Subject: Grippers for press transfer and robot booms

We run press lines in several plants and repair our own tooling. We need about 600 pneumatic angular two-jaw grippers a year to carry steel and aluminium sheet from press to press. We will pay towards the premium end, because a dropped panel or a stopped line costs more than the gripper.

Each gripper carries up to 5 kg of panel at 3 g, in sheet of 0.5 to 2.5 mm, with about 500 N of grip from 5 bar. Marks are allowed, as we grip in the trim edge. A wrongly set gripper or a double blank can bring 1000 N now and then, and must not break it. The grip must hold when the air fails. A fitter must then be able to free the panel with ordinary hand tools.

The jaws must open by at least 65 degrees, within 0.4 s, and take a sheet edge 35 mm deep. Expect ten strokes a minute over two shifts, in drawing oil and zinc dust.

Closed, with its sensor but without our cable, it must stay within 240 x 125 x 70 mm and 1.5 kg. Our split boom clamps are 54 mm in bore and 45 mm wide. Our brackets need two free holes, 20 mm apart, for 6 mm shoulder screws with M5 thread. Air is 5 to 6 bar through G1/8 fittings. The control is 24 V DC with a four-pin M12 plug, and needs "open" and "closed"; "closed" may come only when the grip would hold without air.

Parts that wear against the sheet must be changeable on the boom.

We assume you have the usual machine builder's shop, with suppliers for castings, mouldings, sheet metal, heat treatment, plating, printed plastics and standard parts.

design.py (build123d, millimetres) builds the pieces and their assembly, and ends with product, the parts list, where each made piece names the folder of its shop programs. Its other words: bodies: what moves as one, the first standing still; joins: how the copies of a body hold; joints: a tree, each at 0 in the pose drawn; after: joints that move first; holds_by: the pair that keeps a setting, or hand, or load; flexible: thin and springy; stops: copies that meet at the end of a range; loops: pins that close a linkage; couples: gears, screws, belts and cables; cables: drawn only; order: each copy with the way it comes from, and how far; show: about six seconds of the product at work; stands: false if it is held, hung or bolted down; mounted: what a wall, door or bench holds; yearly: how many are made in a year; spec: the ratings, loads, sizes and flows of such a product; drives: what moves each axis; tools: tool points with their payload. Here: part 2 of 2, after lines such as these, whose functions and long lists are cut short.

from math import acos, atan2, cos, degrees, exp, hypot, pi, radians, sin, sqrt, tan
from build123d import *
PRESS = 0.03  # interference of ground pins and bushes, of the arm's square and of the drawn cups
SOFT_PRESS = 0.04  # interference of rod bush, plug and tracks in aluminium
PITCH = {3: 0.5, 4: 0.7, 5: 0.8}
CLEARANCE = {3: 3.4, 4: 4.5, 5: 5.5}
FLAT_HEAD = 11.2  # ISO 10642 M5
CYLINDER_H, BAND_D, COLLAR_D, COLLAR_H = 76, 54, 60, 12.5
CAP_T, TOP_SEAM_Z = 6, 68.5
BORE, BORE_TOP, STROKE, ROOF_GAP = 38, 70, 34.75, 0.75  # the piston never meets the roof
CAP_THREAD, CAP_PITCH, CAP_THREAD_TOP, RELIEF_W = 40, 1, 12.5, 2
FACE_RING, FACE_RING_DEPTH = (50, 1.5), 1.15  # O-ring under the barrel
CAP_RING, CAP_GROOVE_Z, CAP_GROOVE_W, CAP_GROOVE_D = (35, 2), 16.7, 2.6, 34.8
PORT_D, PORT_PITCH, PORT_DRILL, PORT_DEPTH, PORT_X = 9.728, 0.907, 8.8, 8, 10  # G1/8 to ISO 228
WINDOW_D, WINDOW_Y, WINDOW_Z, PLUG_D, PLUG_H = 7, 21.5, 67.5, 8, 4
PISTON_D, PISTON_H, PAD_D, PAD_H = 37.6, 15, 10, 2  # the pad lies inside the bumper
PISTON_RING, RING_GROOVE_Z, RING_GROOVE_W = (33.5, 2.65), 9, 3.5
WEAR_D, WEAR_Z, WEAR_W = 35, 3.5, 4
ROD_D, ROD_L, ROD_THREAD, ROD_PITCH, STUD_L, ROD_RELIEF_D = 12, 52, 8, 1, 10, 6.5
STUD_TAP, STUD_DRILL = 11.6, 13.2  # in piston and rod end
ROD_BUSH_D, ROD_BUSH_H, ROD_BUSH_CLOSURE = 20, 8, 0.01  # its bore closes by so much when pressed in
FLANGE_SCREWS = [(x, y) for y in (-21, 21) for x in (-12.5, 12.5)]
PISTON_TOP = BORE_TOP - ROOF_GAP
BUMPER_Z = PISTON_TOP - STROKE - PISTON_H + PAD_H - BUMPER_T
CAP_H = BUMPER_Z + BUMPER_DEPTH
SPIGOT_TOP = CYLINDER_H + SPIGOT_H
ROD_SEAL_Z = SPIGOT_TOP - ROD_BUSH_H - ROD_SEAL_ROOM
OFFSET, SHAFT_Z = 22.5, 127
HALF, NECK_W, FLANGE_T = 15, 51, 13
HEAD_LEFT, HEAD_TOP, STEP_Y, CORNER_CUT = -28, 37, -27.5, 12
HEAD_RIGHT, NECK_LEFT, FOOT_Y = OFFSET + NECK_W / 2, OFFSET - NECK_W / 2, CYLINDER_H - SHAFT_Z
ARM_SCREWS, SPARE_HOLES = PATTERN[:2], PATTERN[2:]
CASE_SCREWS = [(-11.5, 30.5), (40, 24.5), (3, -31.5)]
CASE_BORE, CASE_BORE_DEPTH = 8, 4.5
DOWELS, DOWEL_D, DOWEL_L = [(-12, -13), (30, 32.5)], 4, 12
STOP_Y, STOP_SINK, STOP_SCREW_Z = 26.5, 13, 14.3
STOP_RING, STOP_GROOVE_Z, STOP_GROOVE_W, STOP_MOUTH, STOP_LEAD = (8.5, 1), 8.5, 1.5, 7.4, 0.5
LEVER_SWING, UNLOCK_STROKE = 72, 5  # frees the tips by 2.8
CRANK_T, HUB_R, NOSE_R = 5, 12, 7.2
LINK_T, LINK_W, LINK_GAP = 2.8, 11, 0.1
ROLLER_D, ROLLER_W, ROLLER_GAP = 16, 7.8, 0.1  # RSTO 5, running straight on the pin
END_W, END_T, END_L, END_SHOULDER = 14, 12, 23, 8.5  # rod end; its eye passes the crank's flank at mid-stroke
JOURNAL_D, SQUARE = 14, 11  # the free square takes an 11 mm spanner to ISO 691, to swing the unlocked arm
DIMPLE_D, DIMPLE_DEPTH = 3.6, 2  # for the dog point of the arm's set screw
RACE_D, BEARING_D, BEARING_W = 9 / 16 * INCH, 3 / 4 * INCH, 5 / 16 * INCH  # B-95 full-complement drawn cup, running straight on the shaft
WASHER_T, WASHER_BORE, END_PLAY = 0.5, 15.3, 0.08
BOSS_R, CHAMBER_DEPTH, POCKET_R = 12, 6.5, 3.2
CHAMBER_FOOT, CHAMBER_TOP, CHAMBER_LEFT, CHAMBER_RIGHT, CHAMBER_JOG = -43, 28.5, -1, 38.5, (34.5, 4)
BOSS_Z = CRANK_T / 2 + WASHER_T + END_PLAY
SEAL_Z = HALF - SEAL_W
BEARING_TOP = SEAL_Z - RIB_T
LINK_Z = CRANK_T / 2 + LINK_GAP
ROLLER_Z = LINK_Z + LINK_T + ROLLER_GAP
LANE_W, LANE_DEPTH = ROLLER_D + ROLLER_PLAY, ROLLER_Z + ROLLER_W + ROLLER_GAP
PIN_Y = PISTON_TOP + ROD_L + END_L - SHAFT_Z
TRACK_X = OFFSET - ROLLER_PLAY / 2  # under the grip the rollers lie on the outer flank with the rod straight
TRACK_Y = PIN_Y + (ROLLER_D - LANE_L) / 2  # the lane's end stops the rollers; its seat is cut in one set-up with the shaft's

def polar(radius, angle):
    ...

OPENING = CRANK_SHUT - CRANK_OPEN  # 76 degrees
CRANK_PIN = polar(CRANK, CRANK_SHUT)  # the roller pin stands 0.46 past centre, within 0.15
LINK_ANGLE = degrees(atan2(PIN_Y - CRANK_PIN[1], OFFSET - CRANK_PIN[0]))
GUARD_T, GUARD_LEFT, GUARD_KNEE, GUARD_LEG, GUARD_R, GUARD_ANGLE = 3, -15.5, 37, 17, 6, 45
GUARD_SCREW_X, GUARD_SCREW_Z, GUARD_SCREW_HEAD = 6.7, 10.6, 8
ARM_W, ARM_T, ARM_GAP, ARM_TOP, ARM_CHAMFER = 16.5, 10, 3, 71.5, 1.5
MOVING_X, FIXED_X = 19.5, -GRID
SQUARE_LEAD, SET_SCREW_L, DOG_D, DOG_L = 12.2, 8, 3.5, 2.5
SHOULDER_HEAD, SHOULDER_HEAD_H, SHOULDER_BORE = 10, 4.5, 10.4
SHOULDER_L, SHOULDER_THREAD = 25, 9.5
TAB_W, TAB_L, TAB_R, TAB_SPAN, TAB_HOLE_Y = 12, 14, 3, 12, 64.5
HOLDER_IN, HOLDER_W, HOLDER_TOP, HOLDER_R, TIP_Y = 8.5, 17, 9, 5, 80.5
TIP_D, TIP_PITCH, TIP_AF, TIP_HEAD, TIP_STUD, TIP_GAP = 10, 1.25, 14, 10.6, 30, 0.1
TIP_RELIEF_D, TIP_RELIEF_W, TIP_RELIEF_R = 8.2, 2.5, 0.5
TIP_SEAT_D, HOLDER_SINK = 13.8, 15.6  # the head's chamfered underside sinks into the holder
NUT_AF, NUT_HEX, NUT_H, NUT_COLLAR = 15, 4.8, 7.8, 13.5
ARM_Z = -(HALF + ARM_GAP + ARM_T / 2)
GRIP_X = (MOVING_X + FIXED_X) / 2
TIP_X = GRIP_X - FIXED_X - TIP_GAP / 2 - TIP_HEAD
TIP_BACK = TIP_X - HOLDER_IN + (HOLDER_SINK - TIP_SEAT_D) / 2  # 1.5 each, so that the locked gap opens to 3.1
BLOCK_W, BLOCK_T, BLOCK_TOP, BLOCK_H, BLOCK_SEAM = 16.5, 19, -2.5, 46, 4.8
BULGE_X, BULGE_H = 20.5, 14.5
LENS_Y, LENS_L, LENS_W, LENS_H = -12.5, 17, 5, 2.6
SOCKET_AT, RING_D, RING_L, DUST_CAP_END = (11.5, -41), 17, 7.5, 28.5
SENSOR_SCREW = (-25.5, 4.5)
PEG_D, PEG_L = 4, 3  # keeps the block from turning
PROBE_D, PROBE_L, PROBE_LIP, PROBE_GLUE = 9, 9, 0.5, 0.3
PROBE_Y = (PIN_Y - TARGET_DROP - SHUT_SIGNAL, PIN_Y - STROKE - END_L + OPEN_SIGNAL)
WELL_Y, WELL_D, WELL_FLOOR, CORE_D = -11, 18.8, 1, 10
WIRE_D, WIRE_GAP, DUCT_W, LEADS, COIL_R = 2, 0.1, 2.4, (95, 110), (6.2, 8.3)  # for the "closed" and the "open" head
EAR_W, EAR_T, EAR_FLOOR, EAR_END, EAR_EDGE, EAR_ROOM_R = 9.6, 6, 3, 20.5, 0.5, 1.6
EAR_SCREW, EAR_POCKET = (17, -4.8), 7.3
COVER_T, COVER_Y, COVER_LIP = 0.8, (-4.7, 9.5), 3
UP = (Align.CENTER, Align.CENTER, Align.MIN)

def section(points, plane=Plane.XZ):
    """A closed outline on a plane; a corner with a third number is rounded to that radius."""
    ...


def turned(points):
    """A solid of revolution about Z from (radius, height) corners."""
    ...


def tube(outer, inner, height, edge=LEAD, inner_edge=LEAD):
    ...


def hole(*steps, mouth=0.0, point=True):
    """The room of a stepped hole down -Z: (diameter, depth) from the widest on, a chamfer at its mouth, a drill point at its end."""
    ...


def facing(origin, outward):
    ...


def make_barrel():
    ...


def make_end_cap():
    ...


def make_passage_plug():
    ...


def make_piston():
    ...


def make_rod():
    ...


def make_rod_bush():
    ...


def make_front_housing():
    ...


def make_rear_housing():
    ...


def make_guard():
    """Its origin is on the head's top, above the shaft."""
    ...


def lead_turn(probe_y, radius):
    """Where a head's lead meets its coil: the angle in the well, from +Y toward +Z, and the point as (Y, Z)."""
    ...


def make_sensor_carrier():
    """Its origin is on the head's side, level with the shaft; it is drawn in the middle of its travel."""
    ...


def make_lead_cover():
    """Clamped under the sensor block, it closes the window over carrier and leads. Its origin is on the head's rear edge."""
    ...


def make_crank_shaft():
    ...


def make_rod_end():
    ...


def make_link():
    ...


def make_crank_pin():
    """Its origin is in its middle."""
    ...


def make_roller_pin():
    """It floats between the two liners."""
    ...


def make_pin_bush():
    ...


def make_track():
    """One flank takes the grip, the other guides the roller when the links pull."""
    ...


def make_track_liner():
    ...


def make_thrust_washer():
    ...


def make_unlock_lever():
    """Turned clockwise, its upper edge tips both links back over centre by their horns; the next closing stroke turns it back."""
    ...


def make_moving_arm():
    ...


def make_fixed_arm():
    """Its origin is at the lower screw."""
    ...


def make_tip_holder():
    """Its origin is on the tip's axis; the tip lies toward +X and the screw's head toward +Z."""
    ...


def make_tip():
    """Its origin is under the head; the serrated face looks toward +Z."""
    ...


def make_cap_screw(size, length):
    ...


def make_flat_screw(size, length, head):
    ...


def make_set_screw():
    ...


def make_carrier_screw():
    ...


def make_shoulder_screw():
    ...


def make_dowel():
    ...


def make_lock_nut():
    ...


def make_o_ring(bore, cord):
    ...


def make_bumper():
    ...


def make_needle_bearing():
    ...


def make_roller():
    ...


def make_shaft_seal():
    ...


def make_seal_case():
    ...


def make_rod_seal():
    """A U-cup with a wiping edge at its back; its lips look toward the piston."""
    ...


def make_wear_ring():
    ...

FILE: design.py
def make_sensor_block():
    low = BLOCK_TOP - BLOCK_H
    with BuildPart() as block:
        with Locations((COVER_T, low, 0)):
            Box(BLOCK_W - COVER_T, BLOCK_H, BLOCK_T, align=(Align.MIN, Align.MIN, Align.CENTER))
        t = BLOCK_T / 2
        extrude(section([(BLOCK_W, -t), (BULGE_X - 1.5, 2 - t), (BULGE_X, 6 - t), (BULGE_X, t - 6), (BULGE_X - 1.5, t - 2), (BLOCK_W, t)], Plane.XZ.offset(-low)), BULGE_H, dir=(0, 1, 0))
        with BuildSketch(Plane.YZ.offset(BLOCK_SEAM)):  # joint between base and body
            with Locations((low + BLOCK_H / 2, 0)):
                Rectangle(BLOCK_H + 1, BLOCK_T + 1)
                Rectangle(BLOCK_H - 0.6, BLOCK_T - 0.6, mode=Mode.SUBTRACT)
        extrude(amount=0.3, mode=Mode.SUBTRACT)
        with Locations(facing((COVER_T, WELL_Y, 0), (-1, 0, 0))):
            Cylinder(PEG_D / 2, COVER_T + PEG_L, align=UP)
        with Locations(facing((BLOCK_W, *SENSOR_SCREW), (1, 0, 0))):
            add(hole((CLEARANCE[4], BLOCK_W), point=False), mode=Mode.SUBTRACT)
    return block.part


def make_sensor_lens():
    with BuildPart() as lens:
        with BuildSketch(Plane.YZ.offset(BLOCK_W)):
            with Locations((LENS_Y, 0)):
                RectangleRounded(LENS_L, LENS_W, 1.6)
        extrude(amount=LENS_H, taper=20)
    return lens.part


def make_sensor_plug():
    """M12 x 1, A-coded, four pins, to IEC 61076-2-101."""
    end = DUST_CAP_END - BLOCK_T / 2 - 1.2
    with BuildPart() as plug:
        revolve(section([(0, 0), (RING_D / 2, 0), (RING_D / 2, RING_L - 0.6), (RING_D / 2 - 0.6, RING_L), (6, RING_L), (6, end), (4.2, end), (4.2, end - 8), (0, end - 8)]), Axis.Z)
        knurl = [polar(RING_D / 2 - 0.02 - 0.12 * (k % 2), k * 4) for k in range(90)]
        extrude(section(knurl, Plane.XY), DUST_CAP_END, dir=(0, 0, 1), mode=Mode.INTERSECT)
        with Locations((0, 0, end - 8)):
            with PolarLocations(2.5, 4, 45):
                Cylinder(0.5, 6.5, align=UP)
            with Locations((0, 4, 0)):
                Box(1.2, 1.2, 7, align=UP)
    return plug.part


def make_dust_cap():
    length = DUST_CAP_END - BLOCK_T / 2 - RING_L
    grip = 6 - SOFT_PRESS
    with BuildPart() as cap:
        revolve(section([(grip, 0), (6.8, 0), (6.8, length - 1.2), (8.3, length - 1.2), (8.3, length, 0.8), (0, length), (0, length - 1.2), (grip, length - 1.2)]), Axis.Z)
        with PolarLocations(7, 4):  # grip ribs
            Box(1.2, 1, length - 1, align=UP)
    return cap.part


def make_sensing_head():
    return turned(tube(PROBE_D, 0, PROBE_L, 0.2))


if __name__ == "__main__":
    HEAD = Pos(-OFFSET, 0, SHAFT_Z) * Rot(90, 0, 0)
    FLIP = Rot(0, 180, 0)
    SIDES = (Location(), FLIP)
    PISTON = Pos(0, 0, PISTON_TOP - PISTON_H)
    ROLLER_AXIS, CRANK_AXIS = HEAD * Pos(OFFSET, PIN_Y), HEAD * Pos(*CRANK_PIN)
    TRACKS = [HEAD * Pos(TRACK_X, TRACK_Y) * side for side in SIDES]
    HOLDERS = (HEAD * Pos(FIXED_X, TIP_Y, ARM_Z), HEAD * Pos(MOVING_X, TIP_Y, ARM_Z) * FLIP)
    SENSOR = HEAD * Pos(HEAD_RIGHT, 0, 0)
    link, bush, track, liner, dowel, roller = make_link(), make_pin_bush(), make_track(), make_track_liner(), make_dowel(), make_roller()
    bearing, washer, seal, seal_case = make_needle_bearing(), make_thrust_washer(), make_shaft_seal(), make_seal_case()
    holder, tip, nut, probe = make_tip_holder(), make_tip(), make_lock_nut(), make_sensing_head()
    flange_screw, case_screw, shoulder_screw = make_cap_screw(5, 20), make_cap_screw(4, 20), make_shoulder_screw()
    guard_screw, holder_screw = make_flat_screw(4, 8, GUARD_SCREW_HEAD), make_flat_screw(5, 12, FLAT_HEAD)
    assembly = Compound(children=[
        Location() * make_barrel(),  # Barrel-1
        Location() * make_end_cap(),  # End cap-1
        Pos(0, 0, BUMPER_Z) * make_bumper(),  # Bumper-1
        Pos(0, 0, CAP_GROOVE_Z + CAP_GROOVE_W / 2) * make_o_ring(*CAP_RING),  # Cap O-ring-1
        Pos(0, 0, CAP_T + FACE_RING_DEPTH / 2) * make_o_ring(*FACE_RING),  # Face O-ring-1
        Pos(0, WINDOW_Y, CYLINDER_H - PLUG_H) * make_passage_plug(),  # Passage plug-1
        Pos(0, 0, ROD_SEAL_Z) * make_rod_seal(),  # Rod seal-1
        Pos(0, 0, SPIGOT_TOP - ROD_BUSH_H) * make_rod_bush(),  # Rod bush-1
        PISTON * make_piston(),  # Piston-1
        PISTON * Pos(0, 0, RING_GROOVE_Z + RING_GROOVE_W / 2) * make_o_ring(*PISTON_RING),  # Piston seal-1
        PISTON * Pos(0, 0, WEAR_Z + 0.1) * make_wear_ring(),  # Wear ring-1
        Pos(0, 0, PISTON_TOP) * make_rod(),  # Rod-1
        ROLLER_AXIS * make_rod_end(),  # Rod end-1
        HEAD * make_crank_shaft(),  # Crank shaft-1
        *[axis * Pos(0, 0, -CRANK_T / 2) * bush for axis in (CRANK_AXIS, ROLLER_AXIS)],  # Pin bush
        *[CRANK_AXIS * Pos(0, 0, z) * Rot(0, 0, LINK_ANGLE) * link for z in (LINK_Z, -LINK_Z - LINK_T)],  # Link
        CRANK_AXIS * make_crank_pin(),  # Crank pin-1
        ROLLER_AXIS * Pos(0, 0, -ROLLER_Z - ROLLER_W) * make_roller_pin(),  # Roller pin-1
        *[ROLLER_AXIS * side * Pos(0, 0, ROLLER_Z) * roller for side in SIDES],  # Roller
        HEAD * make_front_housing(),  # Front housing-1
        HEAD * make_rear_housing(),  # Rear housing-1
        *[place * Pos(0, 0, CHAMBER_DEPTH) * track for place in TRACKS],  # Track
        *[place * Pos(0, 0, LANE_DEPTH) * liner for place in TRACKS],  # Track liner
        *[HEAD * side * Pos(0, 0, BOSS_Z - WASHER_T) * washer for side in SIDES],  # Thrust washer
        *[HEAD * side * Pos(0, 0, BEARING_TOP - BEARING_W) * bearing for side in SIDES],  # Needle bearing
        *[HEAD * side * Pos(0, 0, SEAL_Z) * seal for side in SIDES],  # Shaft seal
        *[HEAD * side * Pos(0, 0, SEAL_Z) * seal_case for side in SIDES],  # Seal case
        *[HEAD * Pos(x, y, -DOWEL_L / 2) * dowel for x, y in DOWELS],  # Dowel
        HEAD * Pos(0, STOP_Y) * make_unlock_lever(),  # Unlock lever-1
        HEAD * Pos(0, STOP_Y, STOP_GROOVE_Z + STOP_GROOVE_W / 2) * make_o_ring(*STOP_RING),  # Lever O-ring-1
        HEAD * Pos(0, STOP_Y, STOP_SCREW_Z) * make_flat_screw(5, 8, FLAT_HEAD),  # Unlock screw-1
        *[HEAD * Pos(x, y, CASE_BORE_DEPTH - HALF) * FLIP * case_screw for x, y in CASE_SCREWS],  # Housing screw
        *[Pos(x, y, CYLINDER_H + FLANGE_T) * flange_screw for x, y in FLANGE_SCREWS],  # Flange screw
        Pos(-OFFSET, 0, SHAFT_Z + HEAD_TOP) * make_guard(),  # Guard-1
        *[Pos(GUARD_SCREW_X - OFFSET, y, SHAFT_Z + HEAD_TOP + GUARD_T) * guard_screw for y in (-GUARD_SCREW_Z, GUARD_SCREW_Z)],  # Guard screw
        HEAD * Pos(0, 0, ARM_Z) * make_moving_arm(),  # Moving arm-1
        HEAD * facing((0, DIMPLE_DEPTH - (SQUARE + PRESS) / 2 - SET_SCREW_L, ARM_Z), (0, -1, 0)) * make_set_screw(),  # Set screw-1
        HEAD * Pos(FIXED_X, 0, ARM_Z) * make_fixed_arm(),  # Fixed arm-1
        *[HEAD * Pos(x, y, ARM_Z - ARM_T / 2 + SHOULDER_HEAD_H) * FLIP * shoulder_screw for x, y in ARM_SCREWS],  # Shoulder screw
        *[place * holder for place in HOLDERS],  # Tip holder
        *[place * Pos(0, TAB_HOLE_Y - TIP_Y, TAB_SPAN / 2) * holder_screw for place in HOLDERS],  # Holder screw
        *[place * Pos(TIP_X, 0, 0) * Rot(0, 90, 0) * tip for place in HOLDERS],  # Tip
        *[place * Pos(-TAB_W / 2, 0, 0) * Rot(0, -90, 0) * Rot(0, 0, 30) * nut for place in HOLDERS],  # Lock nut
        SENSOR * make_sensor_carrier(),  # Sensor carrier-1
        SENSOR * facing((EAR_FLOOR - EAR_T, *EAR_SCREW), (1, 0, 0)) * make_carrier_screw(),  # Carrier screw-1
        *[SENSOR * facing((-PROBE_L, y, 0), (1, 0, 0)) * probe for y in PROBE_Y],  # Sensing head
        SENSOR * Pos(0, 0, -HALF) * make_lead_cover(),  # Lead cover-1
        SENSOR * make_sensor_block(),  # Sensor block-1
        SENSOR * make_sensor_lens(),  # Sensor lens-1
        SENSOR * Pos(*SOCKET_AT, BLOCK_T / 2) * make_sensor_plug(),  # Sensor plug-1
        SENSOR * Pos(*SOCKET_AT, BLOCK_T / 2 + RING_L) * make_dust_cap(),  # Dust cap-1
        SENSOR * facing((BLOCK_W, *SENSOR_SCREW), (1, 0, 0)) * make_cap_screw(4, 25),  # Sensor screw-1
    ])


def made(name, material, finish, **more):
    return {name: {"folder": name.lower().replace(" ", "_"), "material": material, "finish": finish, **more}}


def thread(male, d, pitch, start, end):
    return {"male": male, "d": d, "pitch": pitch, "from": start, "to": end}


def at(x, y, z=0):
    """A point of the head in the product's frame."""
    return [x - OFFSET, -z, y + SHAFT_Z]


def both(name):
    return [f"{name}-1", f"{name}-2"]


def put(copies, way, travel):
    return {"put": copies.split(", "), "from": way, "travel": travel}


def tip_joints(name, arm, k, inward):
    """With the arm open and its lock nut backed off, a tip screws 5 mm out or 1.5 mm home: for sheet of 0.5 to 2.5 mm."""
    common = {"type": "screw", "at": at(GRIP_X, TIP_Y, ARM_Z), "axis": inward, "pitch": TIP_PITCH, "holds_by": [f"Lock nut-{k}", f"Tip holder-{k}"]}
    return [{"name": name, "on": arm, "moves": name, "range": [-round(360 * TIP_BACK / TIP_PITCH), 1440], "after": {"piston": -STROKE, f"{name} nut": -1440}, **common},
            {"name": f"{name} nut", "on": name, "moves": f"{name} nut", "range": [-4400, 0], "comes_out": True, **common}]


def lead(probe_y, length, radius, layer):
    """A sensing head's whole lead: along its duct, coiled in the well from that layer outward, then up into the back of the block."""
    step, bend, count = WIRE_D + WIRE_GAP, 4, 26
    floor, (start, meets) = CHAMBER_RIGHT + WELL_FLOOR + step / 2, lead_turn(probe_y, radius)
    duct = meets - Vector(probe_y, 0)
    way, climb = duct.normalized(), step / (2 * pi * radius)
    run = length - (duct.length - PROBE_D / 2) - 1  # the climb into the block takes the last millimetre
    lift = HEAD_RIGHT + COVER_T - (floor + layer * step + climb * run)
    through = [["frame", at(floor, probe_y + way.X * PROBE_D / 2, way.Y * PROBE_D / 2), [0, -way.Y, way.X]]]
    for k in range(count + 1):
        along = run * k / count
        angle, rise = start + degrees(along / radius), lift * exp((along - run) / bend)
        (y, z), (dy, dz) = polar(radius, angle), polar(1, angle + 90)
        through.append(["frame", at(floor + layer * step + climb * along + rise, WELL_Y + y, z), [climb + rise / bend, -dz, dy]])
    return {"d": WIRE_D, "finish": "black rubber", "through": through}


ALUMINIUM, ALLOY, CASE_STEEL, BEARING_STEEL = "aluminium 6061-T6", "alloy steel 42CrMo4", "case-hardening steel 16MnCr5", "bearing steel 100Cr6"
BLACK, BLUE = "black anodised", "#7f9db0 paint"
TURCK = "Turck Ni2-K09-BDS-2AP6X3-H1141/S34 twin inductive sensor, 10 to 30 V DC 150 mA"
SEAL = "shaft seal 14x20x3, NBR with steel case"
FRONT, REAR, ABOVE, BELOW, LEFT, RIGHT = [0, -1, 0], [0, 1, 0], [0, 0, 1], [0, 0, -1], [-1, 0, 0], [1, 0, 0]
THRUST = 0.1 * 3.14 * BORE**2 / 4  # N for each bar

product = {
    "name": "Enclosed pneumatic sheet-metal gripper",
    "yearly": 600,
    "pieces": {
        **made("Barrel", ALUMINIUM, BLACK, threads=[thread(False, CAP_THREAD, CAP_PITCH, [0, 0, CAP_T + FACE_RING_DEPTH], [0, 0, CAP_THREAD_TOP])]),
        **made("End cap", ALUMINIUM, BLACK, threads=[thread(True, CAP_THREAD, CAP_PITCH, [0, 0, CAP_T + RELIEF_W], [0, 0, CAP_THREAD_TOP]),
                                                     *(thread(False, PORT_D, PORT_PITCH, [x, 0, 0], [x, 0, PORT_DEPTH]) for x in (-PORT_X, PORT_X))]),
        **made("Passage plug", ALUMINIUM, "aluminium"),
        **made("Rod bush", "phosphor bronze", "bronze"),
        **made("Piston", ALUMINIUM, "aluminium", threads=[thread(False, ROD_THREAD, ROD_PITCH, [0, 0, PISTON_H - STUD_TAP], [0, 0, PISTON_H])]),
        **made("Rod", ALLOY, "chrome", threads=[thread(True, ROD_THREAD, ROD_PITCH, [0, 0, -STUD_L], [0, 0, -RELIEF_W]),
                                                thread(True, ROD_THREAD, ROD_PITCH, [0, 0, ROD_L + RELIEF_W], [0, 0, ROD_L + STUD_L])]),
        **made("Rod end", ALLOY, "steel", threads=[thread(False, ROD_THREAD, ROD_PITCH, [0, -END_L, 0], [0, STUD_TAP - END_L, 0])]),
        **made("Crank shaft", CASE_STEEL, "steel"),
        **made("Pin bush", BEARING_STEEL, "steel"),
        **made("Link", "steel C45", "steel"),
        **made("Crank pin", BEARING_STEEL, "steel"),
        **made("Roller pin", BEARING_STEEL, "steel"),
        **made("Thrust washer", "phosphor bronze", "bronze"),
        **made("Front housing", ALUMINIUM, "aluminium"),
        **made("Rear housing", ALUMINIUM, "aluminium"),
        **made("Track", "tool steel O1", "steel"),
        **made("Track liner", "spring steel", "steel"),
        **made("Unlock lever", ALLOY, "steel"),
        **made("Guard", "mild steel S235", "blackened steel"),
        **made("Sensor carrier", "PA12", "black plastic"),
        **made("Lead cover", "aluminium 5052-H32", "aluminium"),
        **made("Moving arm", ALLOY, "blackened steel"),
        **made("Fixed arm", ALLOY, "blackened steel"),
        **made("Tip holder", "steel C45", "zinc steel", threads=[thread(False, TIP_D, TIP_PITCH, [-TAB_W / 2, 0, 0], [HOLDER_IN - (HOLDER_SINK - TIP_D) / 2, 0, 0])]),
        **made("Tip", CASE_STEEL, "blackened steel", threads=[thread(True, TIP_D, TIP_PITCH, [0, 0, -TIP_STUD], [0, 0, -TIP_RELIEF_W])]),
        **{name: {"bought": "ORING {}x{}".format(*size), "material": "rubber NBR", "finish": "black rubber"}
           for name, size in (("Cap O-ring", CAP_RING), ("Face O-ring", FACE_RING), ("Piston seal", PISTON_RING), ("Lever O-ring", STOP_RING))},
        "Rod seal": {"bought": "pneumatic rod seal and wiper 12x18x4", "material": "rubber NBR", "finish": "black rubber", "grams": 0.6},
        "Wear ring": {"bought": "split guide ring 38x35x3.8", "material": "PTFE", "finish": "#8a6d4a plastic", "flexible": True, "grams": 1.4},
        "Bumper": {"bought": "polyurethane washer 20x12x3, 90 Shore A", "material": "TPU", "finish": "#c9a227 plastic", "grams": 0.7},
        "Roller": {"bought": "track roller with caged needles RSTO 5 TN 7x16x7.8", "material": BEARING_STEEL, "finish": "steel", "grams": 8.5},
        "Needle bearing": {"bought": "full-complement drawn cup needle bearing B-95 14.29x19.05x7.94", "material": BEARING_STEEL, "finish": "steel", "grams": 6},
        "Shaft seal": {"bought": SEAL, "material": "rubber NBR", "finish": "black rubber", "grams": 0.4},
        "Seal case": {"bought": SEAL, "material": "steel DC01", "finish": "zinc steel", "grams": 0.4},
        "Dowel": {"bought": "ISO2338 4x12"},
        "Unlock screw": {"bought": "ISO10642 M5x8", "finish": "blackened steel"},
        "Housing screw": {"bought": "ISO4762 M4x20", "finish": BLUE},
        "Flange screw": {"bought": "ISO4762 M5x20", "finish": BLUE},
        "Guard screw": {"bought": "DIN 7991 countersunk socket screw M4x8", "material": ALLOY, "finish": BLUE, "grams": 0.9,
                        "threads": [thread(True, 4, PITCH[4], [0, 0, -2], [0, 0, -8])]},
        "Holder screw": {"bought": "ISO10642 M5x12", "finish": BLUE},
        "Sensor screw": {"bought": "ISO4762 M4x25", "finish": BLUE},
        "Set screw": {"bought": "ISO 4028 dog point set screw M5x8", "material": ALLOY, "finish": "blackened steel", "grams": 0.8,
                      "threads": [thread(True, 5, PITCH[5], [0, 0, 0], [0, 0, DOG_L - SET_SCREW_L])]},
        "Carrier screw": {"bought": "ISO 7380-2 flanged button screw M3x8", "material": ALLOY, "finish": "blackened steel", "grams": 0.7,
                          "threads": [thread(True, 3, PITCH[3], [0, 0, 0], [0, 0, -8])]},
        "Shoulder screw": {"bought": "ISO 7379 socket shoulder screw 6x25 M5", "material": ALLOY, "finish": "#55524f paint", "grams": 9.4,
                           "threads": [thread(True, 5, PITCH[5], [0, 0, -SHOULDER_L], [0, 0, -SHOULDER_L - SHOULDER_THREAD])]},
        "Lock nut": {"bought": "thin slotted-collar lock nut M10x1.25", "material": "steel C45", "finish": "zinc steel", "grams": 5.5,
                     "threads": [thread(False, TIP_D, TIP_PITCH, [0, 0, 0], [0, 0, NUT_H])]},
        "Sensor block": {"bought": TURCK, "material": "PBT-GF30", "finish": "black plastic", "grams": 24},
        "Sensor lens": {"bought": TURCK, "material": "PC", "finish": "#d9cf8a plastic", "grams": 0.3},
        "Sensor plug": {"bought": TURCK, "material": "brass C360", "finish": "nickel", "grams": 11},
        # The heads are sold with the block, on leads of 95 and 110 mm; they are passed through the cover and fitted while the block lies aside
        "Sensing head": {"bought": "Turck K09 inductive sensing head on its lead, 2 mm range", "material": "PBT-GF30", "finish": "yellow plastic", "grams": 2},
        "Dust cap": {"bought": "M12 plug dust cap", "material": "LDPE", "finish": "#eceedf plastic", "grams": 0.5},
    },
    "bodies": {
        "frame": ["Barrel-1"],
        "piston": ["Piston-1", "Piston seal-1", "Wear ring-1", "Rod-1", "Rod end-1", "Pin bush-2"],
        "links": [*both("Link"), "Crank pin-1", "Roller pin-1"],
        "front roller": ["Roller-1"], "rear roller": ["Roller-2"],
        "arm": ["Crank shaft-1", "Pin bush-1", "Moving arm-1", "Set screw-1", "Tip holder-2", "Holder screw-2"],
        "unlock": ["Unlock lever-1", "Lever O-ring-1", "Unlock screw-1"],
        "fixed tip": ["Tip-1"], "fixed tip nut": ["Lock nut-1"],
        "moving tip": ["Tip-2"], "moving tip nut": ["Lock nut-2"],
    },
    "joins": [
        ["Rod bush-1", "Barrel-1", "press"], ["Passage plug-1", "Barrel-1", "press"], ["Bumper-1", "End cap-1", "press"],
        ["Pin bush-1", "Crank shaft-1", "press"], ["Pin bush-2", "Rod end-1", "press"],
        *(["Crank pin-1", link, "press"] for link in both("Link")), ["Moving arm-1", "Crank shaft-1", "press"],
        *([probe, "Sensor carrier-1", "glue"] for probe in both("Sensing head")),
        *([f"{name}-{k}", half, "press"] for name in ("Needle bearing", "Shaft seal", "Track") for k, half in ((1, "Front housing-1"), (2, "Rear housing-1"))),
        *([dowel, "Front housing-1", "press"] for dowel in both("Dowel")),
        ["Dust cap-1", "Sensor plug-1", "press"],  # pushed on by hand for shipping and pulled off for use
    ],
    "joints": [
        {"name": "piston", "type": "slide", "on": "frame", "moves": "piston", "at": [0, 0, BORE_TOP], "axis": ABOVE, "range": [-STROKE, 0]},
        {"name": "arm", "type": "hinge", "on": "frame", "moves": "arm", "at": at(0, 0), "axis": REAR, "range": [-0.1, round(OPENING + 0.1, 1)]},
        {"name": "links", "type": "hinge", "on": "piston", "moves": "links", "at": at(OFFSET, PIN_Y), "axis": REAR},
        *({"name": name, "type": "hinge", "on": "links", "moves": name, "at": at(OFFSET, PIN_Y, side * (ROLLER_Z + ROLLER_W / 2)), "axis": REAR}
          for name, side in (("front roller", 1), ("rear roller", -1))),
        # With the air vented, a 3 mm key needs 1.2 N m at 500 N of grip, 2.2 at 1000 N and 2.9 at 1400 N.
        {"name": "unlock", "type": "hinge", "on": "frame", "moves": "unlock", "at": at(0, STOP_Y), "axis": REAR, "range": [0, LEVER_SWING],
         "after": {"piston": -UNLOCK_STROKE}, "holds_by": ["Lever O-ring-1", "Front housing-1"]},
        *tip_joints("fixed tip", "frame", 1, RIGHT), *tip_joints("moving tip", "arm", 2, LEFT),
    ],
    "couples": [{"follows": name, "drive": "piston", "ratio": round(degrees(2 / ROLLER_D), 2), "between": [f"Roller-{k}", f"Track-{k}"], "friction": True}
                for k, name in ((1, "front roller"), (2, "rear roller"))],
    "loops": [{"between": ["links", "arm"], "at": at(*CRANK_PIN), "axis": REAR}],
    "stops": [{"joint": "piston", "at": 0, "between": ["Roller-1", "Track-1"]}, {"joint": "piston", "at": -STROKE, "between": ["Piston-1", "Bumper-1"]},
              *({"joint": "unlock", "at": angle, "between": ["Unlock lever-1", "Front housing-1"]} for angle in (0, LEVER_SWING))],
    # The working speed is set by exhaust throttles at the valve.
    "drives": [{"joint": "piston", "by": ["Barrel-1", "Piston-1"], "rated": round(5 * THRUST), "peak": round(6 * THRUST), "speed": 150}],
    # The payload is an estimate: at 500 N the pointed teeth bite into soft sheet, and carry 5 kg at 3 g.
    "tools": [{"on": "Tip-2", "at": at(GRIP_X, TIP_Y, ARM_Z), "payload_kg": 5}],
    # Supplies: air at 5 to 6 bar from an outside 5/2 valve, to the two G1/8 ports of the end cap (-X closes, +X opens).
    # 24 V DC (10 to 30 V, 150 mA) from the press control, to the M12 plug: pin 1 +24 V, pin 3 0 V, pin 4 closed, pin 2 open.
    # The block holds the amplifier of both sensing heads; one two-core lead runs to each. The toggle is the brake.
    "cables": [lead(*sizes) for sizes in zip(PROBE_Y, LEADS, COIL_R, (0, 1))],
    # Every screw, the rod's two studs and the end cap go in with thread locker, the passage plug with sealant; the toggle is greased.
    "order": [
        {"put": ["Barrel-1"]},
        put("Rod seal-1", ABOVE, 20), put("Rod bush-1", ABOVE, 15), put("Passage plug-1", ABOVE, 20),
        {"group": "plunger", "steps": [{"put": ["Piston-1"]}, put("Wear ring-1", BELOW, 12), put("Piston seal-1", ABOVE, 12), put("Rod-1", ABOVE, 15)]},
        put("@plunger", BELOW, 130),
        {"group": "crank", "steps": [{"put": ["Crank shaft-1"]}, put("Pin bush-1", FRONT, 30)]},
        {"group": "eye", "steps": [{"put": ["Rod end-1"]}, put("Pin bush-2", FRONT, 12)]},
        {"group": "toggle", "steps": [{"put": ["Link-2"]}, put("Crank pin-1, Roller pin-1", FRONT, 25), put("@crank", FRONT, 45), put("@eye", FRONT, 25),
                                      put("Link-1", FRONT, 30)]},  # the loose roller pin clocks the links
        put("@toggle", ABOVE, 20),  # screwed on while a pin spanner holds the piston through the open bore
        put("Face O-ring-1", BELOW, 10),
        {"group": "closure", "steps": [{"put": ["End cap-1"]}, put("Cap O-ring-1, Bumper-1", ABOVE, 10)]},
        put("@closure", BELOW, 20),
        put("Roller-2", REAR, 15), put("Thrust washer-2", REAR, 30),
        {"group": "rear half", "steps": [{"put": ["Rear housing-1"]}, put("Needle bearing-2, Track liner-2", FRONT, 20), put("Track-2", FRONT, 20),
                                         put("Shaft seal-2, Seal case-2", REAR, 10)]},
        put("@rear half", REAR, 40),
        {"group": "release", "steps": [{"put": ["Unlock lever-1"]}, put("Lever O-ring-1", FRONT, 10)]},
        put("@release", FRONT, 25), put("Roller-1", FRONT, 15), put("Thrust washer-1", FRONT, 30),
        {"group": "front half", "steps": [{"put": ["Front housing-1"]}, put("Needle bearing-1, Track liner-1", REAR, 20), put("Track-1, Dowel-1, Dowel-2", REAR, 20),
                                          put("Shaft seal-1, Seal case-1", FRONT, 10)]},
        put("@front half", FRONT, 45), put("Unlock screw-1", FRONT, 15),
        put("Housing screw-1, Housing screw-2, Housing screw-3", REAR, 30),
        put("Flange screw-1, Flange screw-2, Flange screw-3, Flange screw-4", ABOVE, 25),
        {"group": "sensing", "steps": [{"put": ["Sensor carrier-1"]}, put("Sensing head-1, Sensing head-2", RIGHT, 15)]},
        put("@sensing", RIGHT, 15), put("Carrier screw-1", RIGHT, 15),  # tightened with the sensor live, once "closed" comes 0.25 before the stop
        put("Lead cover-1", RIGHT, 10),
        put("Sensor block-1, Sensor lens-1, Sensor plug-1", RIGHT, 15), put("Sensor screw-1", RIGHT, 30), put("Dust cap-1", FRONT, 15),
        put("Guard-1", ABOVE, 20), put("Guard screw-1, Guard screw-2", ABOVE, 12),
        put("Moving arm-1", REAR, 15), put("Set screw-1", BELOW, 10),
        put("Fixed arm-1", REAR, 15), put("Shoulder screw-1, Shoulder screw-2", REAR, 30),
        *({"group": f"jaw {k}", "steps": [{"put": [f"Tip holder-{k}"]}, put(f"Tip-{k}", inward, 35), put(f"Lock nut-{k}", outward, 20)]}
          for k, inward, outward in ((1, RIGHT, LEFT), (2, LEFT, RIGHT))),
        put("@jaw 1", ABOVE, 20), put("Holder screw-1", FRONT, 15), put("@jaw 2", ABOVE, 20), put("Holder screw-2", REAR, 15),
    ],
    "show": [{"move": {"piston": -STROKE}, "seconds": 1.5}, {"move": {"piston": 0}, "seconds": 1.5},
             {"move": {"piston": -STROKE}, "seconds": 1.2}, {"move": {"piston": 0}, "seconds": 1.8}],
    "stands": False,  # a split clamp on the boom holds the barrel between its collars
    "mounted": ["Barrel-1"],
    "spec": {
        "grams": 1360,
        "volts": 24,
        "mates": [["End cap-1", "G1/8"]],
        # At 5 bar the toggle gives about 10 N m over the swing, and 40 N m and more in the last millimetre at the tips.
        "work": [{"drive": "piston", "by": "fluid", "out": "arm", "travel": 75, "newtons": 40000, "rated": round(5 * THRUST)}],
        # The tips are set for a grip of 500 N; set too tight, they still lock at up to 1000 N with 5 bar.
        "loads": [{"in": "Barrel-1", "bar": 6}, {"on": "Tip-1", "newtons": 1000, "way": LEFT, "at": at(GRIP_X, TIP_Y, ARM_Z)},
                  {"on": "Tip-2", "newtons": 1000, "way": RIGHT, "at": at(GRIP_X, TIP_Y, ARM_Z)}],
        "flows": [{"of": "air", "bar": 6, "in": [-PORT_X, 0, 2], "out": [0, BORE / 4, CAP_H + 5], "bore": 2},
                  {"of": "air", "bar": 6, "in": [PORT_X, 0, 2], "out": [0, WINDOW_Y, BORE_TOP], "bore": 2}],
    },
}
